**Product**
A floor-scrubbing robot that stands and travels on its own spinning brushes, without wheels.

**Who needs it and why**
A university robotics group studies how brush friction can move a cleaning machine. It needs working robots for trials on wetted indoor floors.

**Volume and cost**
- 3 robots a year.
- Aim: €6,000 each for parts, machining and bought items.

**What it must do**
- Travel in any direction and turn on the spot.
- Scrub a strip at least 340 mm wide in its main direction of travel.
- Pass through a 500 mm gap and under a 240 mm edge, leads included.
- Weigh no more than 5 kg, so that one person can lift it.
- Survive a person leaning on its deck with 200 N.
- Let a technician change worn brushes with hand tools, without opening a drive.

**Power**
- The laboratory's bench supply: 12 V, 30 A at peak.
- 150 W lasting, for 30-minute sessions.
- The supply cable comes from the bench. No battery is wanted.

**Environment**
- Smooth, level indoor floors with a film of water and mild detergent, spread by hand beforehand.
- Splashes from the brushes are normal. Immersion is not.

**Who makes it**
- A small precision machine shop.
- No money for moulds or other dedicated tooling.
- One technician assembles each robot by hand.

**Not needed**
- Water tank, suction, outer shell or payload mount.

# The design

**What the floor and the user ask**

I allow 4.3 kg. That is 42 N, or 14 N on each of three brushes. With the pressure at a brush's edge, 82 mm out, a tilt drive must hold 14 × 0.082 = 1.15 N m.

A hand leans worst at the end of a deck arm, 55 mm from the centre. With brushes 126 mm out, the nearest one takes 1/3 + 2 × 55/(3 × 126) = 62% of 200 N. With its share of the weight that is 139 N.

**1. Three brushes, each tilted by itself**

A tilted brush presses harder on one side, and friction there pushes the robot along the tilt axis. Three such thrusts give travel in any direction and yaw, and can balance the spin torques.
- With two, only the tilt drives would keep the body from tipping.
- Four would not share the weight predictably. One more arm of about 1.4 kg would bring the robot to 5.7 kg, over the limit.

Stock 150 mm disc brushes avoid a mould. Their bristles flare to 165 mm at the floor. The centres are 218 mm apart, so travel along an arm sweeps 218 + 165 = 383 mm.

The radius of 126 mm comes from the middle of the robot, where the arms' servos and body plates crowd together. The plates pass each other with about 1.3 mm between them.

**2. Tilt axes that meet at the bristle tips**

An ordinary gimbal has to sit above the brush disc. With its pins 50 mm up, a 10° tilt would drag the tips 50 × sin 10° = 9 mm sideways, and floor friction would load the tilt drives. I want both axes through the tips, with no hardware there.
- **Roll:** a shaft rises inward at 30°. Its line passes through the tips, but its bushes sit about 100 to 120 mm up that line. A level shaft would lie in the water. The slope costs little: 10° of roll tilts the brush 8.7°.
- **Pitch:** two arc rails, radii 76.5 and 91.5 mm, slide in grooves centred on the same point.

Both axes move ±10°. With both at their ends the brush leans about 13.5°, and its rim still clears the floor by about 5 mm.

**3. A plain slider**

Curved rolling guides would run more freely, but they cost more and need protection from water. Aluminium rails in milled acetal grooves need neither grease nor tooling. Play is 0.15 mm on each face. I assume that friction takes half of the pitch drive's torque, and pay for that in servo size.

**4. Drives**

Six standard 12 V servos (1.3 N m lasting, 3.9 N m at stall) keep the price down compared with industrial tilt actuators.

| Axis | Needed | Available, lasting |
|---|---|---|
| Roll | 1.15 N m | 1.3 × 2.03 leverage × 0.9 = 2.4 N m |
| Pitch | 1.15 N m | 1.3 × 3.5 leverage × 0.5 = 2.3 N m |
| Spin | 14 N × 0.5 friction × 0.07 m = 0.5 N m | 0.04 × 25 × 0.8 = 0.8 N m |

The leverages are the lowest within the travel. The 32 mm gearmotor stands upright in line with the brush. The height limit allows it, and it saves an angle drive.

**5. Keeping brush loads out of the gearhead**

A lean on a brush's edge is 139 × 0.08 = 11 N m. In the gearhead's 6 mm shaft that would be over 500 MPa. The hub therefore runs in two sealed, flanged 15 × 24 × 5 bearings, 13 mm apart. Normal edge pressure puts 1.15/0.013, about 88 N, on each. A floating bronze ring passes torque from a cross pin to a tongue on the hub, and leaves the shafts free to be slightly out of line.

**6. The yoke's root**

The whole arm hangs on a 10 mm thick lug between two bushes. With level brushes, the worst lean gives 139 × cos 30° × 0.1105 m = 13.3 N m there. A tilted brush's outer edge adds 139 × 0.082, making 24.7 N m.
- The lug's 12 mm neck sees 13,300/(12 × 10²/6) = 67 MPa. Beside the 6 mm bore only half that width is left, so the stress there can reach 133 MPa, or 247 MPa on the edge. I use 7075-T6, which yields at about 500 MPa.
- The front bush carries about 830 N, or 830/(6 × 7) = 20 MPa, and on the edge 36 MPa. A PTFE-lined bush bears about 140 MPa.

**7. Body, boards and leads**

Each arm ends in two 5 mm plates, 22 mm apart. Their tabs fit slots in a 2 mm deck and keel plate, so the sheets place the arms without a jig. Two stacked boards sit on the deck. Splashes could short bare boards, so both are to be lacquered after soldering, with plugs and switches masked; the model doesn't specify this yet.

Blackened screws would rust here, so all screws are stainless, grade A2-70. The body screws bear the most. A lean on level brushes puts 13.3 N m on the pivot block, half on each plate, where three M2.5 screws sit 15.6, 6.7 and 13.5 mm from their common centre. The farthest takes 6,650 × 15.6/(15.6² + 6.7² + 13.5²) + 139/6 = 244 N. That is 244/3.39 = 72 MPa across its thread, or 128 MPa at 24.7 N m; the steel yields in shear at about 260 MPa.

Lasting current is 3 × 2.3 A for the brushes, 6 × 0.83 A for the servos and 0.3 A for logic: 12.2 A, or 146 W. The peak is 25.8 A. The main fuse and inlet are rated 15 A lasting.

Encoder ribbons, motor leads and pitch servo leads hang in loops. Their slack at full tilt is still to be checked. No lead crosses a spinning joint.

**Making nine arms a year**

- **Laser-cut sheet:** deck and keel plate, 5052. Their outlines stay flat, with no bends.
- **Laser-cut, then drilled:** body plates, which are also tapped, and motor stand walls, 6061.
- **Milled aluminium:** pivot blocks, servo mounts, yoke frames, rails, base plates, bearing blocks and motor plates. Inside corners are rounded, relieved, or open to the cutter's end.
- **Milled acetal:** cheeks, guide plates and links.
- **Turned:** stainless roll shafts and cross rods; aluminium hubs and spacers. The hub's tongue is then milled.
- **Milled bronze:** coupling rings.
- **Etched and soldered, then to be lacquered:** two circuit boards.
- **Bought:** brushes, gearmotors with encoders, servos, horns, bearings, bushes, fasteners and connectors.

**Assembly and service**

1. Press the lower bearing on the hub and add the spacer. Pin the coupling ring to the gearhead and screw on the motor plate.
2. Screw the bearing block to the base plate. Insert the hub, then the upper bearing, shim and circlip. Lower the gearmotor onto its dowels and close the stand walls.
3. Draw the bushes into the pivot block from inside. Fit yoke frame, shaft, roll servo, link and body plates.
4. Close each rail into its cheek with a guide plate. Fit pitch servo, horn and cross rod to the right side and screw its rail to the cradle. Add the pitch link and the yoke frame, then close the arm with the left side.
5. Screw on the brush. Put each arm's tabs into the deck and fasten it before the next, then add keel, boards and leads.
6. Record zero tilt on a flat plate.

A brush comes off downward with four M4 screws.

**Check against the brief**

- **Any direction, turning on the spot:** to be tested. The layout provides the thrusts; wet friction decides their size.
- **340 mm strip:** to be tested. It is 383 mm with level brushes. The bristles are pressed 6 mm, so a brush's far edge lifts beyond about 4° of tilt. Travel square to an arm also leaves a strip of about 24 mm unswept. While scrubbing, the controller must keep each brush within 4° of level, a limit not yet programmed; the test must show that this gives enough thrust.
- **500 mm gap:** met by the robot, but not yet with its supply lead and command cable; the robot fits in a circle of about 417 mm when level and 422 mm when tilted.
- **240 mm height:** met by the robot, but not yet with its supply lead and command cable; encoder tops at 178 mm level and about 180 mm tilted, lead loops at about 200 mm.
- **5 kg:** met by estimate, 4.3 kg.
- **200 N lean:** not met yet. Lug, bushes and body screws have margin. The 6 mm roll shaft has none: on a tilted brush's edge, about 1,500 N at the front bush, 3.6 mm from the lug, bends it at 1,500 × 3.6/21 = 257 MPa or more, and soft 303 steel yields at about 240 MPa. It must be made of a stronger stainless steel, such as hardened 17-4PH. Pressure in the acetal grooves must be worked out before release, and the rails made thicker if it is too high; then the lean must be tested. On a tilted brush's edge, 11 N m exceeds the roll drive's 7.1 N m peak, so the brush is forced back toward level, with up to 850 N on each hub bearing. If the makers' limits for servo gears or bearings are lower, the roll link needs an overload release, or the hub larger bearings.
- **12 V, 30 A peak, 150 W lasting:** the peak is met, 25.8 A. The lasting 146 W leaves only 3% and rests on estimated servo currents, so it must be measured; if it is over, the brush motors' current limit must come down. The 30-minute temperature rise is to be tested.
- **Brush change:** met; four screws, no drive opened.
- **Wet floor:** not met yet. Hub bearings are sealed and the screws stainless; the boards' lacquer is still to be specified. Before release, the plugs, switches, motors, encoders and servos must be tested under splashes. Any that let water in need covers, which the model lacks.
- **€6,000:** not costed; quotes for all parts and machining must be added up before release. Stock brushes, standard servos, plain sliders and the absence of moulds serve it.

One further point stays open. The servos hold tilt only under power; how the robot bears a lean without it must be tested.

The supply lead and the command cable hang free, and only the operator keeps them away from the brushes. The need is missed until the robot itself holds both clear of the brushes, within the gap and height limits. Still to be worked out are where they leave the robot, what carries them, and how their slack stays out of the brushes when the robot turns or drives toward it. The model has no such holder. Before release, tests must also show that all brushes stop if one catches either.

design.py (build123d, millimetres) builds the pieces and their assembly, and ends with product, the parts list, where each made piece names the folder of its shop programs. Its other words: bodies: what moves as one, the first standing still; joins: how the copies of a body hold; joints: a tree, each at 0 in the pose drawn; loops: pins that close a linkage; couples: gears, screws, belts and cables; cables: drawn only; order: each copy with the way it comes from, and how far; show: about six seconds of the product at work; yearly: how many are made in a year; spec: the ratings, loads, sizes and flows of such a product; drives: what moves each axis; unit: two parts of one bought reducer or screw; tolerances: datums, sizes and fits that matter, by piece. Part 1 of 3:

FILE: design.py
"""Three-brush self-propelled cleaning robot.

Three like arms stand on spinning disc brushes. Each brush hangs in a driven universal joint:
a sloping roll shaft and an arc slider, whose axes cross the spin axis at the bristle tips.
Arm coordinates start at that point: x outward, z up.
"""
from math import acos, atan2, cos, degrees, dist, hypot, radians, sin, sqrt, tan
from typing import NamedTuple

from build123d import *


# ---- Layout
ARM_ANGLES = (0, 120, 240)
ARM_RADIUS = 126
FLOOR = 6  # the axes cross this far under the floor; the bent bristles are drawn straight and end on it
ROLL_SLOPE = 30
TILT = 10  # each way, about both axes
PLAY = 0.15  # sliding play of the arc slider, on each face
LEAD_IN = 0.3

# ---- Screws and dowels
M2_5, M3, M4 = 2.5, 3, 4
PITCH = {M2_5: 0.45, M3: 0.5, M4: 0.7}
CLEAR = {M2_5: 2.9, M3: 3.4, M4: 4.5}
BUTTON_HEAD = {M2_5: (4.7, 1.4), M3: (5.7, 1.65), M4: (7.6, 2.2)}  # ISO 7380
KEY = {M2_5: 1.5, M3: 2, M4: 2.5}
SUNK_HEAD, COUNTERSINK = 5.6, 5.8  # ISO 10642 M2.5
THREAD_DEPTH = 5.8  # blind M2.5, for 5 of screw
DRILL_POINT, REAM_STOCK = 118, 0.2
DOWEL_D, DOWEL_L, DOWEL_IN = 3, 8, 5  # ISO 2338, and how far it is pressed in
PRESS, SLIP, SLOT_ROOM = 0.01, 0.03, 0.6  # a pin's hole is so much under or over it; a slot so much longer than wide

# ---- Brush: a stock 150 mm disc brush
DISC_R, DISC_BOTTOM, DISC_EDGE, DISC_FLAT_R = 73, 29, 32.5, 56
DISC_TOP, DISC_BOSS_R, DISC_SHOULDER = 43, 35, 41.5
RECESS_R, RECESS_TOP, DRIVE_D, DRIVE_Z = 36, 34, 42.4, 39  # the recesses under and over its drive face
RIM_R, RIM_CREST_R, RIM_LIP_R = 76.2, 75, 70
RIM_BOTTOM, RIM_SEAT, RIM_CREST, RIM_TOP = 29.5, 37, 38.5, 40
RIM_BARB, RIM_BARB_TOP = 0.4, DISC_EDGE - 0.15
TUFT_ROWS = ((68, 21, 54), (60.5, 13, 45), (52, 6, 36), (43.5, 0, 30))  # radius, flare, count
TUFT_D, TUFT_TIP_D, TUFT_DEPTH, TUFT_GRIP = 4.5, 8.8, 6, 0.06
SLEEVE_D = 6  # under the brush screws, so that the plastic bears no preload

# ---- Spindle
HUB_PILOT_D, HUB_CIRCLE, HUB_FLANGE_D, HUB_FLANGE = 22, 32, 42, 5
HUB_SHOULDER_D, HUB_TOP, HUB_BORE_D, HUB_BORE_DEPTH = 17.6, 67.8, 7, 14.5  # the bore clears the gearhead's shaft
HUB_BEARING, HUB_BEARING_FLANGE = (15, 24, 5), (26, 1.1)  # F6802
HUB_SEAT_D = HUB_BEARING[0] + PRESS  # the inner rings turn under the load: the lower one is pressed on, up to the shoulder
HUB_NECK_D = HUB_BEARING[0] - 0.02  # the upper one slides on, and retaining compound keeps it from creeping
HUB_SPACER = (15.1, 8)  # bore and length; it stands between the inner rings and sets 0.3 of end play
HUB_SHIM = (21, 0.3)  # DIN 988; keeps the clip's lugs off the outer ring
HUB_CLIP = (14.3, 1, 2.2, 3.6, 1.7)  # DIN 471 15: groove, thickness, width, lug, eye
COUPLING_D, COUPLING_H, COUPLING_ROOM, COUPLING_SLOT, COUPLING_PLAY = 17, 5.3, 0.4, 4, 0.1
TONGUE_W, TONGUE_H = COUPLING_SLOT - COUPLING_PLAY, 2.9
CROSS_PIN, CROSS_PIN_FREE, CROSS_PIN_DROP = (2.5, 16), 2.9, 5  # ISO 8752, its largest free size, its place under the gearhead

# ---- Cradle
BASE_Z, BASE_T, BASE_R, BASE_NOTCH_X = 49, 6, 76.5, 52.3
BASE_MID, BASE_TOP = BASE_Z + BASE_T / 2, BASE_Z + BASE_T
RAIL_R0, RAIL_R1, RAIL_T, RAIL_END_X, RAIL_FOOT_X = 76.5, 91.5, 5, 71.5, 52.5
RAIL_SCREW_X = (-67, -58, 58, 67)
RAIL_DOWEL_X, RAIL_DOWEL_DEPTH = 62.5, 3.3
TRACK_R = (RAIL_R0 + RAIL_R1) / 2
ROD_D, ROD_ANGLE = 5, -14
BLOCK_L, BLOCK_W, BLOCK_MID_W, BLOCK_LEDGE = 40, 45, 33, 3
SPIGOT_D, SPIGOT_FIT, SPIGOT_H = 29, 0.04, 9.4
WELL_D, WELL_DEPTH = 30.5, 5.9  # takes the coupling and the motor's screws
BLOCK_DOWELS = ((16.7, -7.5), (-16.7, 7.5))
LEDGE_SCREW_PITCH, LEDGE_SCREW_Y = 11, 19.7
WALL_T, WALL_W, WALL_H, WALL_SCREW_PITCH, WALL_LOW_ROW = 3, 42, 18.5, 14, 4
MOTOR_PLATE_Z, MOTOR_PLATE_T = 67, 6
BLOCK_H = MOTOR_PLATE_Z - BASE_TOP
LOWER_SEAT_Z, UPPER_SEAT_Z = BASE_TOP - SPIGOT_H, MOTOR_PLATE_Z - WELL_DEPTH  # the block's faces for the hub bearings' flanges

# ---- Gearmotor, 32 mm, with an HEDL-5540 encoder
MOTOR_D, GEARHEAD_L, MOTOR_L, END_SHIELD_L = 32, 51, 38.5, 3.5
GEARHEAD_PILOT, GEARHEAD_CIRCLE = (18, 2), 24
SHAFT_D, SHAFT_L = 6, 18.3
GEAR_RATIO, ROTOR_SHAFT_D = 25, 4
ENCODER_W, ENCODER_NOSE, ENCODER_H, RIBBON_EXIT = 30, 26, 18.3, 8
ENCODER_TURNS = (-62, 158, 158)  # each encoder is clamped at its own angle
GEARHEAD_Z = MOTOR_PLATE_Z + MOTOR_PLATE_T
MOTOR_Z = GEARHEAD_Z + GEARHEAD_L
ENCODER_Z = MOTOR_Z + MOTOR_L + END_SHIELD_L

# ---- Standard servo, from its base; the spline lies toward +x
SERVO_L, SERVO_W, SERVO_H, SERVO_CORNER = 40, 20, 37, 2
SERVO_FLANGE_Z, SERVO_FLANGE_T, SERVO_FLANGE_L, SERVO_FLANGE_W = 27, 2.5, 54, 18
SERVO_HOLES = (48, 10)
SERVO_SHAFT_X, SERVO_MIDDLE, SERVO_LEAD_Z, GROMMET_L = 10, (10, 24), 13, 1
SPLINE_D, SPLINE_TEETH, SPLINE_TOP = 5.9, 25, 40.5
HORN_TOP, HORN_T = 41.5, 3.5
PIN_D, PIN_SHOULDER, LINK_T, LINK_FLOAT, LINK_PLAY = 4, 4, 3, 0.5, 0.1

# ---- Yoke. "Along" is measured up the roll axis, "above" square to it
CHEEK_IN, CHEEK_T, GUIDE_T, GUIDE_EDGE_R = 27, 9, 5, 2
GUIDE_R0, GUIDE_R1, GUIDE_ANGLE, GUIDE_CORNER = 67, 101, 26.5, 5
GUIDE_SCREWS = ((96, -23.6), (96, 0), (96, 23.6), (72, -22.5), (72, 22.5))  # radius, angle from upright
SLOT_W, SLOT_ANGLE = 7, 16.7
INNER_SLOT_ANGLE = -25  # the cross rod runs here
CHEEK_BACK, CHEEK_TOP, CHEEK_BOTTOM, CHEEK_CROWN = 115.5, 85, 5.7, 107
CHEEK_NECK_SLOPE, CHEEK_NECK_R, CHEEK_NOTCH_R, CHEEK_BELLY = 48, 22, 15, 91.9
CHEEK_REBATE, REBATE_ROOM, WINDOW_ROOM, CHEEK_EDGE_R, SLOT_EDGE = 5, 1.2, 0.2, 1.5, 0.6
CHEEK_SHOULDER, CHEEK_THREAD, CHEEK_HEAD = (4, 6), 5, (6.5, 1.7)  # of the screws that pin the cheeks to the frame
CHEEK_NIP = 0.06  # their heads sink so far into the acetal before their shoulders bottom
PITCH_SERVO_AT, PITCH_SERVO_ANGLE = (-61.4, 89.6), 49
PITCH_CRANK, PITCH_LINK = 24, 34
FRAME_FRONT, FRAME_T, FRAME_WEB, FRAME_BOTTOM, LUG_R = 105.5, 10, 3.5, 6, 6
FRAME_BARS, FRAME_WAIST_X = (19, 76), 26.5  # the bars' inner edges; between them the frame clears the servo cheek
FRAME_WINDOW_W, FRAME_WINDOW, LINK_BAY = 34, (34, 66), (-27, 54)
ROLL_PIN_AT, ROLL_CRANK, ROLL_LINK = (-22.5, 48), 18, 20
RAIL_IN = CHEEK_IN + PLAY
CHEEK_OUT = CHEEK_IN + CHEEK_T
FRAME_W = 2 * (CHEEK_IN + CHEEK_REBATE)
FRAME_MID = FRAME_FRONT + FRAME_T / 2
FRAME_SCREW_ABOVE = (FRAME_BOTTOM + 4, CHEEK_TOP - 5)
FRAME_SEAT_DEPTH = CHEEK_SHOULDER[1] - (CHEEK_T - CHEEK_REBATE) + CHEEK_NIP
POST_L = SERVO_FLANGE_Z - CHEEK_T

# ---- Body
FORK_W, FORK_FRONT, FORK_CHEEK, FORK_GAP, FORK_BACK = 22, 98.4, 6, 12.2, 124
FORK_BOTTOM, FORK_BRIDGE, FORK_FRONT_TOP = -11, 3.5, 8
ROLL_BUSH, ROLL_FLANGE = (6, 8, 7), (12, 1)  # ISO 3547; their flanges leave the frame's lug 0.1 on each side
ROLL_FLANGE_ROOT = 1  # a wrapped bush's largest radius under its flange; the mouth of its seat is chamfered as much
ROLL_SHAFT_D = ROLL_BUSH[0] - 0.02
ROLL_CLIP = (5.7, 0.7, 1.3, 2.7, 1.2)  # DIN 471 6: groove, thickness, width, lug, eye
ROLL_HEAD_D, ROLL_HEAD_T, ROLL_SHAFT_END, ROLL_SHAFT_ROOM = 10, 2, 95, 0.3
ROLL_FLAT, ROLL_FLAT_L, SET_SCREW_L = 2.5, 5, 4
ROLL_SERVO_ABOVE, MOUNT_FRONT, MOUNT_H, SERVO_END_ROOM = 48, 117.5, 12, 0.3
FORK_SCREWS = ((101.5, -3.5), (120, 3.5), (120, 18))
MOUNT_SCREW = (121, 76)
BODY_T, BODY_BACK, BODY_TOP = 5, 130.5, 83
BODY_FOOT = (98, 2.7)  # the yoke frame's lower bar stops on it at 12 degrees of roll
BODY_BOTTOM, BODY_INNER_R, HOOK_R, HOOK_H, HOOK_FILLET = 43, 10, 34, 6, 6.5
DECK_Z, DECK_T, DECK_R, DECK_WAIST, DECK_END_W = 136, 2, 55, 33, 34
DECK_SCREW_R, KEEL_SCREW_R = (39, 51), 24.5
KEEL_R, KEEL_WAIST, DRAIN_D = 29, 24, 12
DECK_TAB_R, KEEL_TAB_R, TAB_L, TAB_PLAY = 45, 18, 5, 0.25  # the body plates' tabs place the arms in deck and keel
FORK_INSIDE = FORK_FRONT + FORK_CHEEK
FORK_REAR = FORK_INSIDE + FORK_GAP
BODY_MID = (FORK_W + BODY_T) / 2
ROLL_SERVO_BASE = FORK_BACK + SERVO_FLANGE_T + SERVO_FLANGE_Z

# ---- Boards, in their own turned coordinates about the body's centre
BOARD_TURN, BOARD_T, BOARD_CORNER, BOARD_HOLE = 30, 2, 2, 2.7
CONTROLLER_X, CONTROLLER_Y = (-52, 52), (-29, 41)
POWER_X, POWER_Y = (-24, 24), (-45, 35)
SPACER_R, SPACER_D, SPACER_H, STACK_H = 36, 7, 10, 11
GRID, HEADER_PIN, CONTACT_GRIP = 2.54, 0.64, 0.04  # pin headers
VH_PITCH, VH_PIN, VH_HOLE = 3.96, 1.14, 1.7  # JST VH
STACK_ROWS, STACK_POST_X = (-24.3, 30), ((-20, 20), (-20, 17))  # one post is offset, so that the screws go in one way only
STACK_KEY = (3.5 * GRID, GRID / 2)  # each header lacks this pin and each socket is plugged there: they don't mate turned round
INLET_AT = (-13, -40)  # clear of the controller and the deck, so that its plug pulls straight down
INLET_BODY, INLET_WALL, INLET_DEPTH, INLET_PITCH, INLET_PIN = (10.2, 5.2, 10.7), 0.6, 6, 5, 2  # XT30
SWITCHES_AT = ((15, -33), (15, -15.5))
SWITCH_BODY, SWITCH_PINS, SWITCH_PIVOT, SWITCH_THROW = (12.7, 7, 12), 4.7, 16, 12
LEAD_HOLE = 1.8  # for the inlet and the switches
SERVO_SHROUD, SERVO_PLUG = (10.1, 5.1, 11.8), (7.6, 2.5)  # Molex SL, three poles
SERVO_COLUMNS, SERVO_ROWS = [-15.5 + 11.2 * i for i in range(3)], ((-6.3, 0), (0.3, 180))  # y and turn: the latches face outward
SERVO_PLUGS_AT = [((x, y), angle) for x in SERVO_COLUMNS for y, angle in SERVO_ROWS]
LATCH_BARB, LATCH_PLAY = 0.6, 0.1  # of the inlet and servo plugs
ENCODER_PLUGS_AT = [(46, y) for y in (-16, 6, 28)]
MOTOR_PLUGS_AT = [(-46, y) for y in (8, 24, -8)]
VH_H, IDC_H, SERVO_PLUG_H, INLET_H = 16.5, 15, 16.5, 16.5  # plugged heights
CONTROLLER_Z = DECK_Z - FLOOR + DECK_T + SPACER_H
POWER_Z = CONTROLLER_Z + BOARD_T + STACK_H
LEAD_PLUG_AT = (18, -58, 48)
SUPPLY_VOLTS, SUPPLY_AMPS = 12, 30
MOTOR_AMPS, SERVO_AMPS, LOGIC_AMPS = 3.5, 2.5, 0.3  # each at its peak
MAIN_FUSE, MOTOR_FUSE, SERVO_FUSE, LOGIC_FUSE = 15, 5, 3, 0.5  # A; none is over what the plugs behind it bear for good
STACK_COLUMNS = (  # the front and rear pin of each column, from the left, but for the key
    [("GND", "GND")] * 4 + [("VM", "VM")] * 5 + [("VLOGIC", "VLOGIC")],
    [("GND", "GND")] * 2 + [(f"SERVO{n}", "GND") for n in range(1, 7)] + [("GND", "GND")] * 2,
)


# ---------------------------------------------------------------- places
def polar(radius, angle):
    return (radius * cos(radians(angle)), radius * sin(radians(angle)))


def on_arc(radius, angle):
    """Side view of an arm: a point at an angle from upright, outward positive."""
    return polar(radius, 90 - angle)


def on_slope(along, above):
    """Side view of an arm: a point given along the roll axis and above it."""
    c, s = polar(1, ROLL_SLOPE)
    return (above * s - along * c, above * c + along * s)


def step(point, length, angle):
    return tuple(a + b for a, b in zip(point, polar(length, angle)))


def heading(a, b):
    return degrees(atan2(b[1] - a[1], b[0] - a[0]))


def crossing(a, angle_a, b, angle_b):
    """Where two lines meet, each given by a point and its direction."""
    return step(a, dist(a, b) * sin(radians(angle_b - heading(a, b))) / sin(radians(angle_b - angle_a)), angle_a)


def crank_angle(shaft, crank, link, pin, side):
    """The crank's direction in a closed linkage."""
    span = dist(shaft, pin)
    return heading(shaft, pin) + side * degrees(acos((crank**2 + span**2 - link**2) / (2 * crank * span)))


def link_ratios(shaft, crank, link, pin, side):
    """Degrees of the horn for each degree of the joint, through its range."""
    horn = [crank_angle(shaft, crank, link, polar(hypot(*pin), heading((0, 0), pin) + tilt), side) for tilt in range(-TILT, TILT + 1)]
    return [abs((b - a + 180) % 360 - 180) for a, b in zip(horn, horn[1:])]


ARMS = [Rot(0, 0, angle) * Pos(ARM_RADIUS, 0, -FLOOR) for angle in ARM_ANGLES]
ROLL = Plane((0, 0, 0), x_dir=(0, -1, 0), z_dir=(on_slope(1, 0)[0], 0, on_slope(1, 0)[1])).location  # y above, z along
BOARDS = Rot(0, 0, BOARD_TURN)
FLIP = Rot(180, 0, 0)
UP, DOWN = (0, 0, 1), (0, 0, -1)


def side(y):
    """Stands a plate that is drawn in side view with its underside at y; it grows toward -y."""
    return Pos(0, y, 0) * Plane.XZ.location


ROD_AT = on_arc(TRACK_R, ROD_ANGLE)
PITCH_SHAFT_AT = step(PITCH_SERVO_AT, SERVO_SHAFT_X, PITCH_SERVO_ANGLE)
PITCH_LINKAGE = (PITCH_SHAFT_AT, PITCH_CRANK, PITCH_LINK, ROD_AT, -1)
PITCH_CRANK_ANGLE = crank_angle(*PITCH_LINKAGE)
PITCH_CRANK_AT = step(PITCH_SHAFT_AT, PITCH_CRANK, PITCH_CRANK_ANGLE)
ROLL_SHAFT_AT = (0, ROLL_SERVO_ABOVE + SERVO_SHAFT_X)
ROLL_LINKAGE = (ROLL_SHAFT_AT, ROLL_CRANK, ROLL_LINK, ROLL_PIN_AT, 1)
ROLL_CRANK_ANGLE = crank_angle(*ROLL_LINKAGE)
ROLL_CRANK_AT = step(ROLL_SHAFT_AT, ROLL_CRANK, ROLL_CRANK_ANGLE)
SERVO_SCREWS = [(i * SERVO_HOLES[0] / 2, j * SERVO_HOLES[1] / 2) for i in (-1, 1) for j in (-1, 1)]
SPACERS_AT = [polar(SPACER_R, angle - BOARD_TURN) for angle in ARM_ANGLES]
STACK_POSTS_AT = [(x, y) for y, pair in zip(STACK_ROWS, STACK_POST_X) for x in pair]


# ---------------------------------------------------------------- holes
class Bore(NamedTuple):
    """A drilled hole. kind: through, blind, tap (blind), tap through, ream, blind ream, or seat (milled, with a flat floor)."""
    at: tuple
    along: tuple
    d: float
    depth: float
    kind: str = "through"
    sink: float = 0

    @property
    def drill_d(self):
        return self.d - (PITCH[self.d] if "tap" in self.kind else REAM_STOCK if "ream" in self.kind else 0)

    @property
    def blind(self):
        return self.kind in ("blind", "tap", "blind ream")

    @property
    def drill_depth(self):
        return self.depth + (1.6 * PITCH[self.d] if self.kind == "tap" else 0.6 if self.kind == "blind ream" else 0)


def mouth(hole):
    """The seat of the screw that goes into a hole."""
    return Plane(hole.at, z_dir=-Vector(hole.along)).location


def drill(holes):
    """Cuts holes in the piece that is being built."""
    hanging = dict(align=(Align.CENTER, Align.CENTER, Align.MAX), mode=Mode.SUBTRACT)
    for shape in dict.fromkeys(hole[2:] for hole in holes):
        alike = [hole for hole in holes if hole[2:] == shape]
        hole, r = alike[0], alike[0].drill_d / 2
        with Locations(*map(mouth, alike)):
            Cylinder(hole.d / 2, hole.depth, **hanging)
            if hole.sink:
                Cone(hole.d / 2, hole.sink / 2, (hole.sink - hole.d) / 2, **hanging)
            if hole.blind:
                Cylinder(r, hole.drill_depth, **hanging)
                with Locations((0, 0, -hole.drill_depth)):
                    Cone(0, r, r / tan(radians(DRILL_POINT / 2)), **hanging)


def clearance(points, top, depth, size=M2_5):
    return [Bore((x, y, top), DOWN, CLEAR[size], depth) for x, y in points]


def dowel_hole(at, along):
    return Bore(at, along, DOWEL_D - PRESS, DOWEL_IN, "blind ream", DOWEL_D + LEAD_IN)


def servo_point(x, y):
    """A point of the pitch servo's plan in the side view."""
    return step(step(PITCH_SERVO_AT, x, PITCH_SERVO_ANGLE), y, PITCH_SERVO_ANGLE + 90)


def underside(radius):
    """Height of the brush disc's underside."""
    return DISC_BOTTOM + max(radius - DISC_FLAT_R, 0) * (DISC_EDGE - DISC_BOTTOM) / (DISC_R - DISC_FLAT_R)


def tuft_places(row):
    """Each tuft's mouth, z pointing into the disc. Odd rows are staggered."""
    radius, flare, count = TUFT_ROWS[row]
    return [Rot(0, 0, 360 * (i + row % 2 / 2) / count) * Pos(radius, 0, underside(radius)) * Rot(0, -flare, 0) for i in range(count)]


SIGNS = (-1, 1)
WALL_SCREW_Y = (-WALL_SCREW_PITCH, 0, WALL_SCREW_PITCH)
LEDGE_SCREWS = [(i * LEDGE_SCREW_PITCH, j * LEDGE_SCREW_Y) for j in SIGNS for i in (-1, 0, 1)]
GUIDE_POINTS = [on_arc(*screw) for screw in GUIDE_SCREWS]
FRAME_POINTS = [on_slope(FRAME_MID, above) for above in FRAME_SCREW_ABOVE]
POST_POINTS = [servo_point(*screw) for screw in SERVO_SCREWS]
HUB_POINTS = [polar(HUB_CIRCLE / 2, 45 + 90 * i) for i in range(4)]
MOTOR_POINTS = [polar(GEARHEAD_CIRCLE / 2, 45 + 90 * i) for i in range(4)]


def round_body(radii):
    """The screws at these radii over both plates of each arm."""
    return [step(polar(r, angle), j * BODY_MID, angle + 90) for angle in ARM_ANGLES for r in radii for j in SIGNS]


DECK_HOLES = clearance(round_body(DECK_SCREW_R), DECK_T, DECK_T)
SPACER_HOLES = clearance([polar(SPACER_R, angle) for angle in ARM_ANGLES], DECK_T, DECK_T)
KEEL_HOLES = clearance(round_body([KEEL_SCREW_R]), DECK_T, DECK_T)
BODY_FACE_HOLES = clearance([on_slope(*screw) for screw in (*FORK_SCREWS, MOUNT_SCREW)], BODY_T, BODY_T)
BODY_EDGE_HOLES = [
    Bore((DECK_SCREW_R[0] - ARM_RADIUS, DECK_Z, BODY_T / 2), (0, -1, 0), M2_5, HOOK_H, "tap through"),
    Bore((DECK_SCREW_R[1] - ARM_RADIUS, DECK_Z, BODY_T / 2), (0, -1, 0), M2_5, THREAD_DEPTH, "tap"),
    Bore((KEEL_SCREW_R - ARM_RADIUS, BODY_BOTTOM, BODY_T / 2), (0, 1, 0), M2_5, THREAD_DEPTH, "tap"),
]


def cross_taps(screws):
    return [Bore((j * FORK_W / 2, above, along), (-j, 0, 0), M2_5, THREAD_DEPTH, "tap") for along, above in screws for j in SIGNS]


def flange_taps(end, front):
    above = ROLL_SERVO_ABOVE + end * SERVO_HOLES[0] / 2
    return [Bore((j * SERVO_HOLES[1] / 2, above, FORK_BACK), DOWN, M2_5, FORK_BACK - front, "tap through") for j in SIGNS]


FORK_HOLES = [
    Bore((0, 0, FORK_BACK), DOWN, ROLL_BUSH[1], FORK_BACK - FORK_FRONT, "ream", ROLL_BUSH[1] + 2 * LEAD_IN),
    Bore((0, FORK_BOTTOM, FRAME_MID), (0, 1, 0), CLEAR[M3], FORK_BRIDGE),  # for the set screw and its key
    *flange_taps(-1, FORK_REAR),
    *cross_taps(FORK_SCREWS),
]
MOUNT_HOLES = flange_taps(1, MOUNT_FRONT) + cross_taps([MOUNT_SCREW])
FRAME_SEATS = [Bore((j * FRAME_W / 2, above, FRAME_MID), (-j, 0, 0), CHEEK_SHOULDER[0], FRAME_SEAT_DEPTH, "seat",
                    CHEEK_SHOULDER[0] + 2 * LEAD_IN) for j in SIGNS for above in FRAME_SCREW_ABOVE]
FRAME_TAPS = [Bore(seat.at, seat.along, M3, seat.depth + CHEEK_THREAD + 1, "tap") for seat in FRAME_SEATS]
LUG_TAP = Bore((0, -LUG_R, FRAME_MID), (0, 1, 0), M3, LUG_R - ROLL_BUSH[0] / 2 + 0.5, "tap through")
FRAME_FACE_HOLES = [
    Bore((0, 0, FRAME_FRONT), UP, ROLL_BUSH[0], FRAME_T, "ream", ROLL_BUSH[0] + 2 * LEAD_IN),
    Bore((*ROLL_PIN_AT, FRAME_FRONT + FRAME_T - FRAME_WEB), UP, M3, FRAME_WEB, "tap through"),
]
CHEEK_HOLES = [*clearance(GUIDE_POINTS, CHEEK_T, CHEEK_T), Bore((*FRAME_POINTS[0], CHEEK_T), DOWN, CHEEK_SHOULDER[0], CHEEK_T, "ream")]
POST_HOLES = clearance(POST_POINTS, CHEEK_T, CHEEK_T)
GUIDE_HOLES = [Bore((*p, GUIDE_T), DOWN, M2_5, GUIDE_T, "tap through") for p in GUIDE_POINTS]
RAIL_HOLES = clearance([(x, BASE_MID) for x in RAIL_SCREW_X], RAIL_T, RAIL_T)
ROD_HOLE = Bore((*ROD_AT, RAIL_T), DOWN, CLEAR[M2_5], RAIL_T, sink=COUNTERSINK)
ROD_TAPS = [Bore((0, 0, j * RAIL_IN), (0, 0, -j), M2_5, THREAD_DEPTH + 0.2, "tap") for j in SIGNS]
BASE_FACE_HOLES = [Bore((*p, BASE_T), DOWN, M2_5, BASE_T, "tap through") for p in LEDGE_SCREWS]
BASE_EDGE_HOLES = [Bore((x, j * RAIL_IN, BASE_T / 2), (0, -j, 0), M2_5, THREAD_DEPTH, "tap") for x in RAIL_SCREW_X for j in SIGNS]
BASE_DOWEL_HOLES = [dowel_hole((i * RAIL_DOWEL_X, j * RAIL_IN, BASE_T / 2), (0, -j, 0)) for j in SIGNS for i in SIGNS]


def wall_taps(z):
    return [Bore((i * BLOCK_L / 2, y, z), (-i, 0, 0), M2_5, THREAD_DEPTH, "tap") for i in SIGNS for y in WALL_SCREW_Y]


LEDGE_HOLES = clearance(LEDGE_SCREWS, BLOCK_LEDGE, BLOCK_LEDGE)
BLOCK_EDGE_HOLES = wall_taps(WALL_LOW_ROW)
BLOCK_DOWEL_HOLES = [dowel_hole((*p, BLOCK_H), DOWN) for p in BLOCK_DOWELS]
MOTOR_HOLES = clearance(MOTOR_POINTS, MOTOR_PLATE_T, MOTOR_PLATE_T, M3)
MOTOR_DOWEL_HOLES = [Bore((*p, MOTOR_PLATE_T), DOWN, DOWEL_D + SLIP, MOTOR_PLATE_T, "ream") for p in BLOCK_DOWELS]
MOTOR_PLATE_EDGE_HOLES = wall_taps(MOTOR_PLATE_T / 2)
WALL_HOLES = clearance([(y, z) for z in (WALL_LOW_ROW, MOTOR_PLATE_Z + MOTOR_PLATE_T / 2 - BASE_TOP) for y in WALL_SCREW_Y], WALL_T, WALL_T)
HUB_HOLES = [Bore((*p, DRIVE_Z), UP, M4, HUB_FLANGE, "tap through") for p in HUB_POINTS]
HUB_BORE = Bore((0, 0, HUB_TOP), DOWN, HUB_BORE_D, HUB_BORE_DEPTH, "blind", HUB_BORE_D + 2 * LEAD_IN)
COUPLING_HOLE = Bore((COUPLING_D / 2, 0, GEARHEAD_Z - CROSS_PIN_DROP), (-1, 0, 0), CROSS_PIN_FREE, COUPLING_D)
DISC_HOLES = [Bore((*p, DRIVE_Z), DOWN, SLEEVE_D, DRIVE_Z - RECESS_TOP) for p in HUB_POINTS]


# ---------------------------------------------------------------- shared features
ON_PLANE = (Align.CENTER, Align.CENTER, Align.MIN)


def rounded(corners):
    """A sketch through corners (x, y) or (x, y, radius)."""
    with BuildSketch(mode=Mode.PRIVATE) as sketch:
        with BuildLine():
            Polyline(*(c[:2] for c in corners), close=True)
        make_face()
        round_corners(sketch, [c for c in corners if len(c) > 2])
    return sketch.sketch if sketch.faces()[0].normal_at().Z > 0 else Sketch([-sketch.faces()[0]])


def round_corners(sketch, corners):
    for x, y, radius in corners:
        fillet(sketch.vertices().sort_by_distance((x, y, 0))[0], radius)


def turn(corners):
    """Revolves a half section of (radius, z) corners about z."""
    revolve(Plane.XZ * rounded(corners), Axis.Z)


def ring(r0, r1, z0, z1, mode=Mode.ADD):
    with BuildSketch(Plane.XY.offset(z0), mode=Mode.PRIVATE) as section:
        Circle(r1)
        if r0:
            Circle(r0, mode=Mode.SUBTRACT)
    extrude(section.sketch, z1 - z0, mode=mode)


def block(length, width, z0, z1, at=(0, 0), corner=0, mode=Mode.ADD):
    with BuildSketch(Plane.XY.offset(z0), mode=Mode.PRIVATE) as section:
        with Locations(at):
            RectangleRounded(length, width, corner) if corner else Rectangle(length, width)
    extrude(section.sketch, z1 - z0, mode=mode)


def socket(size, top, depth):
    with BuildSketch(Plane.XY.offset(top), mode=Mode.PRIVATE) as key:
        RegularPolygon(size / 2, 6, major_radius=False)
    extrude(key.sketch, -depth, mode=Mode.SUBTRACT)


def arc_slot(start, end, width):
    with BuildSketch(mode=Mode.PRIVATE) as slot:
        SlotArc(CenterArc((0, 0), TRACK_R, 90 - end, end - start, mode=Mode.PRIVATE), width)
    return slot.sketch


def star(outer, inner, points):
    return rounded([polar(inner if i % 2 else outer, 180 * i / points) for i in range(2 * points)])


def three_arms(reach, waist, tab_r):
    """The plan of deck and keel: three blunt arms with hollow sides, and a slot for each body plate's tab."""
    tips = [[step(polar(reach, angle), j * DECK_END_W / 2, angle + 90) for j in SIGNS] for angle in ARM_ANGLES]
    with BuildSketch(mode=Mode.PRIVATE) as plan:
        with BuildLine():
            for k, angle in enumerate(ARM_ANGLES):
                Line(*tips[k])
                ThreePointArc(tips[k][1], polar(waist, angle + 60), tips[(k + 1) % 3][0])
        make_face()
        fillet(plan.vertices(), 1.5)
        with PolarLocations(tab_r, len(ARM_ANGLES)), GridLocations(0, 2 * BODY_MID, 1, 2):
            Rectangle(TAB_L + TAB_PLAY, BODY_T + TAB_PLAY, mode=Mode.SUBTRACT)
    return plan.sketch


# ---------------------------------------------------------------- body
def make_deck():
    with BuildPart() as deck:
        extrude(three_arms(DECK_R, DECK_WAIST, DECK_TAB_R), DECK_T, dir=UP)
        drill(DECK_HOLES + SPACER_HOLES)
    return deck.part


def make_keel_plate():
    # Ties the three arms together at their feet
    with BuildPart() as keel:
        extrude(three_arms(KEEL_R, KEEL_WAIST, KEEL_TAB_R), DECK_T, dir=UP)
        ring(0, DRAIN_D / 2, 0, DECK_T, Mode.SUBTRACT)
        drill(KEEL_HOLES)
    return keel.part


def tab(radius, edge, way):
    """Corners of a body plate's tab, counter-clockwise. way: 1 up into the deck, -1 down into the keel."""
    half, lead_in = TAB_L / 2, 0.5
    flank = [(half, 0), (half, DECK_T - lead_in), (half - lead_in, DECK_T)]
    return [(radius - ARM_RADIUS + way * x, edge + way * y) for x, y in flank + [(-x, y) for x, y in reversed(flank)]]


def make_body_plate():
    """Side view: a sloping band with a hook under the deck and a foot round the roll bushes."""
    rise, inner, hook = 90 - ROLL_SLOPE, BODY_INNER_R - ARM_RADIUS, HOOK_R - ARM_RADIUS
    back, crown, toe = on_slope(BODY_BACK, 0), on_slope(MOUNT_FRONT, BODY_TOP), on_slope(*BODY_FOOT)
    outline = rounded([
        (inner, BODY_BOTTOM, 1),
        *tab(KEEL_TAB_R, BODY_BOTTOM, -1),
        (*crossing(toe, rise, (0, BODY_BOTTOM), 0), 2),
        (*toe, 2),
        (*on_slope(FORK_REAR, BODY_FOOT[1]), 1),
        (*crown, 1),
        crossing(crown, -ROLL_SLOPE, (0, DECK_Z), 0),
        *tab(DECK_TAB_R, DECK_Z, 1),
        (hook, DECK_Z),
        (hook, DECK_Z - HOOK_H, 1),
        (*crossing(back, rise, (0, DECK_Z - HOOK_H), 0), HOOK_FILLET),
        (*crossing(back, rise, (inner, 0), 90), 5),
    ])
    with BuildPart() as plate:
        extrude(outline, BODY_T)
        drill(BODY_FACE_HOLES + BODY_EDGE_HOLES)
    return plate.part


FORK_TOP = ROLL_SERVO_ABOVE - SERVO_L / 2 - SERVO_END_ROOM
MOUNT_BOTTOM = ROLL_SERVO_ABOVE + SERVO_L / 2 + SERVO_END_ROOM


def make_pivot_block():
    # A fork with both roll bushes; its tall cheek carries the roll servo's lower lug
    floor = FORK_BOTTOM + FORK_BRIDGE
    outline = rounded([(FORK_BOTTOM, FORK_FRONT), (FORK_FRONT_TOP, FORK_FRONT), (FORK_FRONT_TOP, FORK_INSIDE), (floor, FORK_INSIDE),
                       (floor, FORK_REAR), (FORK_TOP, FORK_REAR), (FORK_TOP, FORK_BACK), (FORK_BOTTOM, FORK_BACK)])
    with BuildPart() as fork:
        extrude(Plane.YZ * outline, FORK_W / 2, both=True)
        drill(FORK_HOLES)
        chamfer(circle_at(fork, ROLL_BUSH[1], FORK_INSIDE) + circle_at(fork, ROLL_BUSH[1], FORK_REAR), ROLL_FLANGE_ROOT)
    return fork.part


def make_servo_mount():
    # Spaces the body plates and carries the roll servo's upper lug
    with BuildPart() as mount:
        block(FORK_W, MOUNT_H, MOUNT_FRONT, FORK_BACK, at=(0, MOUNT_BOTTOM + MOUNT_H / 2))
        drill(MOUNT_HOLES)
    return mount.part


# ---------------------------------------------------------------- yoke
ROLL_HEAD_Z = FORK_BACK + ROLL_SHAFT_ROOM  # head and clip only keep the shaft in; the bushes' flanges take the thrust
ROLL_CLIP_Z = FORK_FRONT - ROLL_SHAFT_ROOM - ROLL_CLIP[1]


def roll_shaft_section():
    r, head = ROLL_SHAFT_D / 2, ROLL_HEAD_D / 2
    top = ROLL_HEAD_Z + ROLL_HEAD_T
    return [(0, ROLL_SHAFT_END), (r - LEAD_IN, ROLL_SHAFT_END), (r, ROLL_SHAFT_END + LEAD_IN), (r, ROLL_HEAD_Z),
            (head, ROLL_HEAD_Z), (head, top), (0, top)]


def make_roll_shaft():
    with BuildPart() as shaft:
        turn(roll_shaft_section())
        ring(ROLL_CLIP[0] / 2, ROLL_HEAD_D, ROLL_CLIP_Z - 0.1, ROLL_CLIP_Z + ROLL_CLIP[1], Mode.SUBTRACT)
        block(ROLL_HEAD_D, 2, FRAME_MID - ROLL_FLAT_L / 2, FRAME_MID + ROLL_FLAT_L / 2, at=(0, -ROLL_FLAT - 1), mode=Mode.SUBTRACT)
    return shaft.part


def frame_bay():
    """Where the frame is only a web: behind the pitch servo on the right, and behind the roll link on the left."""
    low, (sill, lintel), (link_x, link_top), corner = FRAME_BARS[0], FRAME_WINDOW, LINK_BAY, 4.5
    return rounded([(0, low, corner), (FRAME_W, low), (FRAME_W, lintel), (0, lintel), (0, link_top),
                    (link_x, link_top, corner), (link_x, sill, corner), (0, sill)])


def make_yoke_frame():
    """A plate with a window for the roll servo's horn, and the lug for the roll shaft below. Its left stile carries the arm's moment."""
    (low, high), (sill, lintel), half = FRAME_BARS, FRAME_WINDOW, FRAME_W / 2
    outline = rounded([(LUG_R, 0), (LUG_R, FRAME_BOTTOM, 3.5), (half, FRAME_BOTTOM), (half, low), (FRAME_WAIST_X, low, 2.2),
                       (FRAME_WAIST_X, high, 2.2), (half, high), (half, CHEEK_TOP),
                       (-half, CHEEK_TOP), (-half, FRAME_BOTTOM), (-LUG_R, FRAME_BOTTOM, 3.5), (-LUG_R, 0)])
    with BuildPart() as frame:
        with BuildSketch(Plane.XY.offset(FRAME_FRONT)):
            add(outline)
            Circle(LUG_R)
            with Locations((0, (sill + lintel) / 2)):
                RectangleRounded(FRAME_WINDOW_W, lintel - sill, 6, mode=Mode.SUBTRACT)
        extrude(amount=FRAME_T)
        extrude(Pos(0, 0, FRAME_FRONT) * frame_bay(), FRAME_T - FRAME_WEB, mode=Mode.SUBTRACT)
        drill([*FRAME_FACE_HOLES, *FRAME_SEATS, *FRAME_TAPS, LUG_TAP])
    return frame.part


def cheek_outline():
    crown = on_slope(CHEEK_CROWN, CHEEK_TOP)
    reach = sum(a * b for a, b in zip(crown, polar(1, -CHEEK_NECK_SLOPE)))
    neck = step(crown, -reach - sqrt(reach**2 - hypot(*crown) ** 2 + GUIDE_R1**2), -CHEEK_NECK_SLOPE)
    belly = on_arc(CHEEK_BELLY, -PITCH_SERVO_ANGLE)
    notch = crossing(belly, PITCH_SERVO_ANGLE, (0, 0), 90 + GUIDE_ANGLE)
    heel, top = on_slope(CHEEK_BACK, CHEEK_BOTTOM), on_slope(CHEEK_BACK, CHEEK_TOP)
    toe = crossing(belly, PITCH_SERVO_ANGLE, heel, -ROLL_SLOPE)
    nose, chin, throat = on_arc(GUIDE_R1, GUIDE_ANGLE), on_arc(GUIDE_R0, GUIDE_ANGLE), on_arc(GUIDE_R0, -GUIDE_ANGLE)
    with BuildSketch(mode=Mode.PRIVATE) as outline:
        with BuildLine():
            Polyline(neck, crown, top, heel, toe, notch, throat)
            ThreePointArc(throat, (0, GUIDE_R0), chin)
            Line(chin, nose)
            ThreePointArc(nose, (0, GUIDE_R1), neck)
        make_face()
        round_corners(outline, [(*p, GUIDE_CORNER) for p in (nose, chin, throat)] + [(*p, 2) for p in (top, heel, toe)]
                      + [(*crown, 10), (*neck, CHEEK_NECK_R), (*notch, CHEEK_NOTCH_R)])
    return outline.sketch


def rail_groove():
    with BuildSketch(mode=Mode.PRIVATE) as groove:
        Circle(RAIL_R1 + PLAY)
        Circle(RAIL_R0 - PLAY, mode=Mode.SUBTRACT)
    return groove.sketch


def frame_rebates(with_servo):
    """Seats for the yoke frame: for the ends of its two bars beside the servo, else for its whole stile."""
    front, back, bottom, top = FRAME_FRONT - REBATE_ROOM, CHEEK_BACK + 10, CHEEK_BOTTOM - 10, CHEEK_TOP + 10
    spans = [(FRAME_BARS[0] + REBATE_ROOM, bottom), (FRAME_BARS[1] - REBATE_ROOM, top)] if with_servo else [(top, bottom)]
    return [rounded([(*on_slope(front, inner), 2.2), on_slope(back, inner), on_slope(back, outer), on_slope(front, outer)])
            for inner, outer in spans]


def cheek_slot():
    """For the upper shoulder screw: it points at the lower one, and lets the acetal grow."""
    with BuildSketch(mode=Mode.PRIVATE) as slot:
        with Locations(FRAME_POINTS[1]):
            SlotCenterToCenter(SLOT_ROOM, CHEEK_SHOULDER[0], rotation=heading(*FRAME_POINTS))
    return slot.sketch


def servo_window():
    with BuildSketch(mode=Mode.PRIVATE) as window:
        with Locations(PITCH_SERVO_AT):
            RectangleRounded(SERVO_L + 2 * WINDOW_ROOM, SERVO_W + 2 * WINDOW_ROOM, SERVO_CORNER + WINDOW_ROOM, rotation=PITCH_SERVO_ANGLE)
    return window.sketch


GROOVE_DEPTH = RAIL_T + 2 * PLAY


def cheek(with_servo):
    """Side view, the inner face on z = 0. The arc rail slides in its groove."""
    with BuildPart() as plate:
        extrude(cheek_outline(), CHEEK_T, dir=UP)
        fillet(plate.faces().sort_by(Axis.Z)[-1].edges(), CHEEK_EDGE_R)
        extrude(arc_slot(-SLOT_ANGLE, SLOT_ANGLE, SLOT_W), CHEEK_T, dir=UP, mode=Mode.SUBTRACT)
        chamfer(plate.faces().sort_by(Axis.Z)[-1].inner_wires()[0].edges(), SLOT_EDGE)
        extrude(rail_groove(), GROOVE_DEPTH, mode=Mode.SUBTRACT)
        for rebate in frame_rebates(with_servo):
            extrude(rebate, CHEEK_REBATE, mode=Mode.SUBTRACT)
        extrude(cheek_slot(), CHEEK_T, mode=Mode.SUBTRACT)
        drill(CHEEK_HOLES)
        if with_servo:
            extrude(servo_window(), CHEEK_T, mode=Mode.SUBTRACT)
            drill(POST_HOLES)
        else:
            mirror(about=Plane.XY, mode=Mode.REPLACE)
    return plate.part


def make_servo_cheek():
    return cheek(with_servo=True)


def make_plain_cheek():
    return cheek(with_servo=False)


def guide_plate(hand):
    """Closes the cheek's groove from the inside. hand: 1 if its free face, with the rounded edge, looks along +z; -1 if along -z."""
    corners = [on_arc(r, j * GUIDE_ANGLE) for r in (GUIDE_R0, GUIDE_R1) for j in SIGNS]
    ear, ear_r = on_arc(TRACK_R, INNER_SLOT_ANGLE), SLOT_W / 2 + 4
    with BuildPart() as plate:
        with BuildSketch() as outline:
            with BuildLine():
                ThreePointArc(corners[0], (0, GUIDE_R0), corners[1])
                ThreePointArc(corners[2], (0, GUIDE_R1), corners[3])
                Line(corners[0], corners[2])
                Line(corners[1], corners[3])
            make_face()
            round_corners(outline, [(*p, GUIDE_CORNER) for p in corners])
            with Locations(ear):
                Circle(ear_r)
            round_corners(outline, [(*on_arc(TRACK_R + j * ear_r, -GUIDE_ANGLE), 3.5) for j in SIGNS])
            add(arc_slot(INNER_SLOT_ANGLE, SLOT_ANGLE, SLOT_W), mode=Mode.SUBTRACT)
        extrude(amount=GUIDE_T, dir=UP)
        fillet(plate.faces().sort_by(Axis.Z)[-1].outer_wire().edges(), GUIDE_EDGE_R)
        drill(GUIDE_HOLES)
        if hand < 0:
            mirror(about=Plane.XY, mode=Mode.REPLACE)
    return plate.part


def make_right_guide_plate():
    return guide_plate(-1)


def make_left_guide_plate():
    return guide_plate(1)


def link_holes(length, far_pin):
    return [Bore((x, 0, LINK_T), DOWN, pin + LINK_PLAY / 2, LINK_T, "ream") for x, pin in ((0, PIN_D), (length, far_pin))]


ROLL_LINK_HOLES, PITCH_LINK_HOLES = link_holes(ROLL_LINK, PIN_D), link_holes(PITCH_LINK, ROD_D)


def link(length, width, holes):
    with BuildPart() as bar:
        with BuildSketch():
            with Locations((length / 2, 0)):
                SlotCenterToCenter(length, width)
        extrude(amount=LINK_T)
        drill(holes)
    return bar.part


def make_roll_link():
    return link(ROLL_LINK, PIN_D + 4, ROLL_LINK_HOLES)


def make_pitch_link():
    return link(PITCH_LINK, ROD_D + 4, PITCH_LINK_HOLES)


# ---------------------------------------------------------------- cradle
def rail_dowel_seats():
    """A hole and a slot, blind from the inner face, for the base plate's dowels."""
    with BuildSketch(mode=Mode.PRIVATE) as seats:
        with Locations((RAIL_DOWEL_X, BASE_MID)):
            Circle((DOWEL_D + SLIP) / 2)
        with Locations((-RAIL_DOWEL_X, BASE_MID)):
            SlotCenterToCenter(SLOT_ROOM, DOWEL_D + SLIP)
    return seats.sketch


def arc_rail(mirrored):
    """Side view, the inner face on z = 0."""
    foot, tip = sqrt(RAIL_R0**2 - RAIL_FOOT_X**2), sqrt(RAIL_R1**2 - RAIL_END_X**2)
    with BuildPart() as rail:
        with BuildSketch() as arch:
            with BuildLine():
                for i in SIGNS:
                    Polyline((i * RAIL_FOOT_X, foot), (i * RAIL_FOOT_X, BASE_Z), (i * RAIL_END_X, BASE_Z), (i * RAIL_END_X, tip))
                ThreePointArc((-RAIL_FOOT_X, foot), (0, RAIL_R0), (RAIL_FOOT_X, foot))
                ThreePointArc((-RAIL_END_X, tip), (0, RAIL_R1), (RAIL_END_X, tip))
            make_face()
            round_corners(arch, [(i * RAIL_FOOT_X, foot, 2.6) for i in SIGNS])
        extrude(amount=RAIL_T, dir=UP)
        extrude(rail_dowel_seats(), RAIL_DOWEL_DEPTH, mode=Mode.SUBTRACT)
        drill([*RAIL_HOLES, ROD_HOLE])
        if mirrored:
            mirror(about=Plane.XY, mode=Mode.REPLACE)
    return rail.part


def make_right_rail():
    return arc_rail(mirrored=False)


def make_left_rail():
    return arc_rail(mirrored=True)


def rod_section():
    r = ROD_D / 2  # bright bar, h9
    return [(0, -RAIL_IN), (r - LEAD_IN, -RAIL_IN), (r, LEAD_IN - RAIL_IN), (r, RAIL_IN - LEAD_IN), (r - LEAD_IN, RAIL_IN), (0, RAIL_IN)]


def make_cross_rod():
    """Ties the rails together and takes the pitch link."""
    with BuildPart() as rod:
        turn(rod_section())
        drill(ROD_TAPS)
    return rod.part


def make_base_plate():
    relief, offset = 2.1, 1.4  # in the corners at the rails' feet, on the diagonal to keep clear of their threads
    with BuildPart() as base:
        with BuildSketch():
            Rectangle(2 * BASE_R + 2, 2 * RAIL_IN)
            Circle(BASE_R, mode=Mode.INTERSECT)
            Rectangle(2 * BASE_NOTCH_X, 2 * (RAIL_IN + RAIL_T))
            with GridLocations(2 * (BASE_NOTCH_X + offset), 2 * (RAIL_IN + offset), 2, 2):
                Circle(relief, mode=Mode.SUBTRACT)
        extrude(amount=BASE_T)
        ring(0, SPIGOT_D / 2, 0, BASE_T, Mode.SUBTRACT)
        chamfer(circle_at(base, SPIGOT_D, BASE_T), LEAD_IN)
        drill(BASE_FACE_HOLES + BASE_EDGE_HOLES + BASE_DOWEL_HOLES)
    return base.part


def circle_at(builder, d, z):
    return [e for e in builder.edges().filter_by(GeomType.CIRCLE) if abs(e.radius - d / 2) < 1e-3 and abs(e.arc_center.Z - z) < 1e-3]


def make_bearing_block():
    """Holds a hub bearing at each end of one bore. The motor plate sits on its top, on two dowels."""
    with BuildPart() as housing:
        block(BLOCK_L, BLOCK_W, 0, BLOCK_LEDGE)
        block(BLOCK_L, BLOCK_MID_W, 0, BLOCK_H)
        ring(0, (SPIGOT_D - SPIGOT_FIT) / 2, -SPIGOT_H, 0)
        ring(0, HUB_BEARING[1] / 2, -SPIGOT_H, BLOCK_H, Mode.SUBTRACT)
        ring(0, WELL_D / 2, BLOCK_H - WELL_DEPTH, BLOCK_H, Mode.SUBTRACT)
        chamfer(housing.faces().sort_by(Axis.Z)[0].edges() + circle_at(housing, HUB_BEARING[1], BLOCK_H - WELL_DEPTH), LEAD_IN)
        drill(LEDGE_HOLES + BLOCK_EDGE_HOLES + BLOCK_DOWEL_HOLES)
    return housing.part


def make_stand_wall():
    with BuildPart() as wall:
        block(WALL_W, WALL_H, 0, WALL_T, at=(0, WALL_H / 2), corner=1)
        drill(WALL_HOLES)
    return wall.part


def make_motor_plate():
    with BuildPart() as plate:
        block(BLOCK_L, WALL_W, 0, MOTOR_PLATE_T)
        ring(0, GEARHEAD_PILOT[0] / 2, 0, MOTOR_PLATE_T, Mode.SUBTRACT)
        chamfer(circle_at(plate, GEARHEAD_PILOT[0], MOTOR_PLATE_T), LEAD_IN)
        drill(MOTOR_HOLES + MOTOR_DOWEL_HOLES + MOTOR_PLATE_EDGE_HOLES)
    return plate.part


# ---------------------------------------------------------------- spindle
HUB_SEAT_Z = LOWER_SEAT_Z - HUB_BEARING_FLANGE[1]  # the robot's weight rests on the lower flange; the upper one stands off by the end play
HUB_SPACER_Z = HUB_SEAT_Z + HUB_BEARING[2]
HUB_SHIM_Z = HUB_SPACER_Z + HUB_SPACER[1] + HUB_BEARING[2]
HUB_CLIP_Z = HUB_SHIM_Z + HUB_SHIM[1] + 0.05
HUB_GROOVE_TOP = HUB_CLIP_Z + HUB_CLIP[1] + 0.1
TONGUE_Z = HUB_TOP - TONGUE_H
COUPLING_Z = TONGUE_Z + COUPLING_ROOM


def hub_section():
    pilot, flange, seat, shoulder = (HUB_PILOT_D - 0.1) / 2, HUB_FLANGE_D / 2, HUB_SEAT_D / 2, HUB_SHOULDER_D / 2
    neck, bottom, back, c = HUB_NECK_D / 2, RECESS_TOP + 1, DRIVE_Z + HUB_FLANGE, 0.5
    return [(0, bottom), (pilot - c, bottom), (pilot, bottom + c), (pilot, DRIVE_Z), (flange, DRIVE_Z),
            (flange, back - c), (flange - c, back), (shoulder, back), (shoulder, HUB_SEAT_Z),
            (seat, HUB_SEAT_Z), (seat, HUB_SPACER_Z + c), (neck, HUB_SPACER_Z + 2 * c),
            (neck, TONGUE_Z - LEAD_IN), (neck - LEAD_IN, TONGUE_Z), (neck - LEAD_IN, HUB_TOP), (0, HUB_TOP)]

def make_brush_hub():
    # Its flange runs close under the lower bearing and slings water off; the tongue on its top takes the drive
    with BuildPart() as hub:
        turn(hub_section())
        ring(HUB_CLIP[0] / 2, HUB_SHOULDER_D, HUB_CLIP_Z, HUB_GROOVE_TOP, Mode.SUBTRACT)
        for i in SIGNS:
            block(HUB_SEAT_D, 2 * HUB_SEAT_D, TONGUE_Z, HUB_TOP, at=(i * (TONGUE_W + HUB_SEAT_D) / 2, 0), mode=Mode.SUBTRACT)
        drill([HUB_BORE, *HUB_HOLES])
    return hub.part


def make_hub_spacer():
    # Stops the upper inner ring, so that no fitting force or preload passes through the balls
    with BuildPart() as spacer:
        ring(HUB_SPACER[0] / 2, HUB_SHOULDER_D / 2, 0, HUB_SPACER[1])
        chamfer(spacer.edges().filter_by(GeomType.CIRCLE).group_by(SortBy.RADIUS)[0], LEAD_IN)
    return spacer.part


def make_coupling_ring():
    # An Oldham coupling's middle: it slides along the gearhead's cross pin and, square to it, along the hub's tongue,
    # so that only torque passes between the two shafts
    with BuildPart() as coupling:
        ring(HUB_BORE_D / 2, COUPLING_D / 2, COUPLING_Z, COUPLING_Z + COUPLING_H)
        block(COUPLING_SLOT, 2 * COUPLING_D, COUPLING_Z, COUPLING_Z + TONGUE_H, mode=Mode.SUBTRACT)
        chamfer(coupling.edges().group_by(Axis.Z)[0], LEAD_IN)
        drill([COUPLING_HOLE])
    return coupling.part


# ---------------------------------------------------------------- bought: brush
def disc_section():
    bore, drive, c = HUB_PILOT_D / 2, DRIVE_D / 2, 0.5
    return [(bore, RECESS_TOP), (RECESS_R - 3, RECESS_TOP), (RECESS_R, DISC_BOTTOM), (DISC_FLAT_R, DISC_BOTTOM), (DISC_R, DISC_EDGE),
            (DISC_R, RIM_SEAT - c), (DISC_R - c, RIM_SEAT), (RIM_LIP_R - 0.1, RIM_SEAT), (RIM_LIP_R - 0.1, RIM_TOP),
            (DISC_BOSS_R + 1, DISC_SHOULDER), (DISC_BOSS_R, DISC_TOP), (drive + c, DISC_TOP), (drive, DISC_TOP - c),
            (drive, DRIVE_Z), (bore + c, DRIVE_Z), (bore, DRIVE_Z - c)]


def make_brush_disc():
    r = TUFT_D / 2
    with BuildPart(mode=Mode.PRIVATE) as tuft_hole:
        turn([(0, -1), (r, -1), (r, TUFT_DEPTH), (0, TUFT_DEPTH + r / tan(radians(DRILL_POINT / 2)))])
    with BuildPart() as disc:
        turn(disc_section())
        drill(DISC_HOLES)
        for row in range(len(TUFT_ROWS)):
            with Locations(*tuft_places(row)):
                add(tuft_hole.part, mode=Mode.SUBTRACT)
    return disc.part


def make_brush_rim():
    """A bumper ring; its barb lies under the disc's edge."""
    with BuildPart() as rim:
        turn([(DISC_R + 0.5, RIM_BOTTOM), (RIM_R, RIM_BOTTOM), (RIM_CREST_R, RIM_CREST, 2.5), (RIM_LIP_R, RIM_TOP),
              (RIM_LIP_R, RIM_SEAT), (DISC_R, RIM_SEAT), (DISC_R, RIM_BARB_TOP),
              (DISC_R - RIM_BARB, RIM_BARB_TOP), (DISC_R - RIM_BARB, RIM_BARB_TOP - 0.5)])
    return rim.part


def make_screw_sleeve():
    with BuildPart() as sleeve:
        ring(CLEAR[M4] / 2, SLEEVE_D / 2, 0, DRIVE_Z - RECESS_TOP)
    return sleeve.part


def make_tufts():
    # Stapled bundles of filament, trimmed level; each bundle is one solid
    tufts = []
    for row, (radius, flare, count) in enumerate(TUFT_ROWS):
        length = (underside(radius) - FLOOR) / cos(radians(flare)) + 2
        r0, r1 = (TUFT_D + TUFT_GRIP) / 2, TUFT_TIP_D / 2
        with BuildPart(mode=Mode.PRIVATE) as tuft:
            turn([(0, -length), (r1, -length), (r0, -1), (r0, TUFT_DEPTH - 0.5), (0, TUFT_DEPTH - 0.5)])
            split(bisect_by=Plane(tuft_places(row)[0].inverse() * Pos(0, 0, FLOOR)))
        tufts += [place * tuft.part.solid() for place in tuft_places(row)]
    return Compound(tufts)


# ---------------------------------------------------------------- bought: drives
RING_R, SUN_R = 13, 3.25  # pitch circles of the gearhead's two 5:1 stages
STAGES = ((17, 21, 29), (31, 34, 41))  # carrier's underside, planets' underside and top


def make_gearhead_housing():
    r, (pilot_d, pilot_h) = MOTOR_D / 2, GEARHEAD_PILOT
    pilot, hole = pilot_d / 2 - 0.02, SHAFT_D / 2 + 0.03
    with BuildPart() as housing:
        turn([(hole, -pilot_h), (pilot, -pilot_h), (pilot, 0), (r - 0.5, 0), (r, 0.5), (r, GEARHEAD_L - 0.5), (r - 0.5, GEARHEAD_L),
              (SUN_R + 1, GEARHEAD_L), (SUN_R + 1, STAGES[1][2] + 1), (RING_R, STAGES[1][2] + 1), (RING_R, STAGES[0][0] - 0.1),
              (hole, STAGES[0][0] - 0.1)])
        drill(GEARHEAD_TAPS)
    return housing.part


GEARHEAD_TAPS = [Bore((*p, 0), UP, M3, 6, "tap through") for p in MOTOR_POINTS]


def make_gearhead_output():
    planet = (RING_R - SUN_R) / 2
    with BuildPart() as output:
        ring(0, SHAFT_D / 2 - 0.01, -SHAFT_L, STAGES[0][0])
        drill([Bore((SHAFT_D / 2, 0, -CROSS_PIN_DROP), (-1, 0, 0), CROSS_PIN[0], SHAFT_D)])
        ring(0, SUN_R - 0.2, STAGES[0][1], STAGES[1][0])
        for carrier, low, high in STAGES:
            ring(0, RING_R - 1, carrier, low)
            with Locations((0, 0, low)), PolarLocations(SUN_R + planet, 3):
                Cylinder(planet - 0.1, high - low, align=ON_PLANE)
    return output.part


def make_sun_pinion():
    with BuildPart() as pinion:
        ring(ROTOR_SHAFT_D / 2, SUN_R, STAGES[1][1] + 0.5, STAGES[1][2] + 0.5)
    return pinion.part


def make_motor_can():
    r, hole, bore = MOTOR_D / 2, ROTOR_SHAFT_D / 2 + 0.03, 13.3
    with BuildPart() as can:
        turn([(hole, 0), (r - 0.5, 0), (r, 0.5), (r, MOTOR_L), (bore, MOTOR_L), (bore, 4), (hole, 4)])
    return can.part


TAG_R = MOTOR_D / 2 + 2
MOTOR_WIRE_D = 1.6  # 20 AWG
LEAD_R = (MOTOR_D + MOTOR_WIRE_D) / 2
TIE_W, TIE_T, TIE_DROPS = 2.5, 1, (36, 7, 7)  # takes the leads' pull off the solder tags


def make_end_shield():
    """Brush holder and rear bearing, with the two solder tags."""
    r, hole = MOTOR_D / 2, ROTOR_SHAFT_D / 2 + 0.03
    with BuildPart() as shield:
        turn([(hole, 0), (r - 0.2, 0), (r - 0.2, END_SHIELD_L - 1.5), (r - 1.2, END_SHIELD_L), (hole, END_SHIELD_L)])
        block(2.4, 2 * TAG_R, 1, 1.6)
    return shield.part


def make_lead_tie():
    r, wire = MOTOR_D / 2, MOTOR_WIRE_D / 2
    wrap = degrees(acos((r - wire) / LEAD_R))
    with BuildPart() as tie:
        with BuildSketch():
            for more, mode in ((TIE_T, Mode.ADD), (0, Mode.SUBTRACT)):
                Circle(r + more, mode=mode)
                for angle in (90, -90):
                    lead = polar(LEAD_R, angle)
                    with Locations(lead):
                        Circle(wire + more, mode=mode)
                    add(rounded([polar(r + more, angle - wrap), step(lead, wire + more, angle - wrap),
                                 step(lead, wire + more, angle + wrap),
                                 polar(r + more, angle + wrap), (0, 0)]), mode=mode)
        extrude(amount=TIE_W / 2, both=True)
        block(3.5, 4.5, -2.2, 2.2, at=(r + 2, 0), corner=0.5)  # the lock
    return tie.part
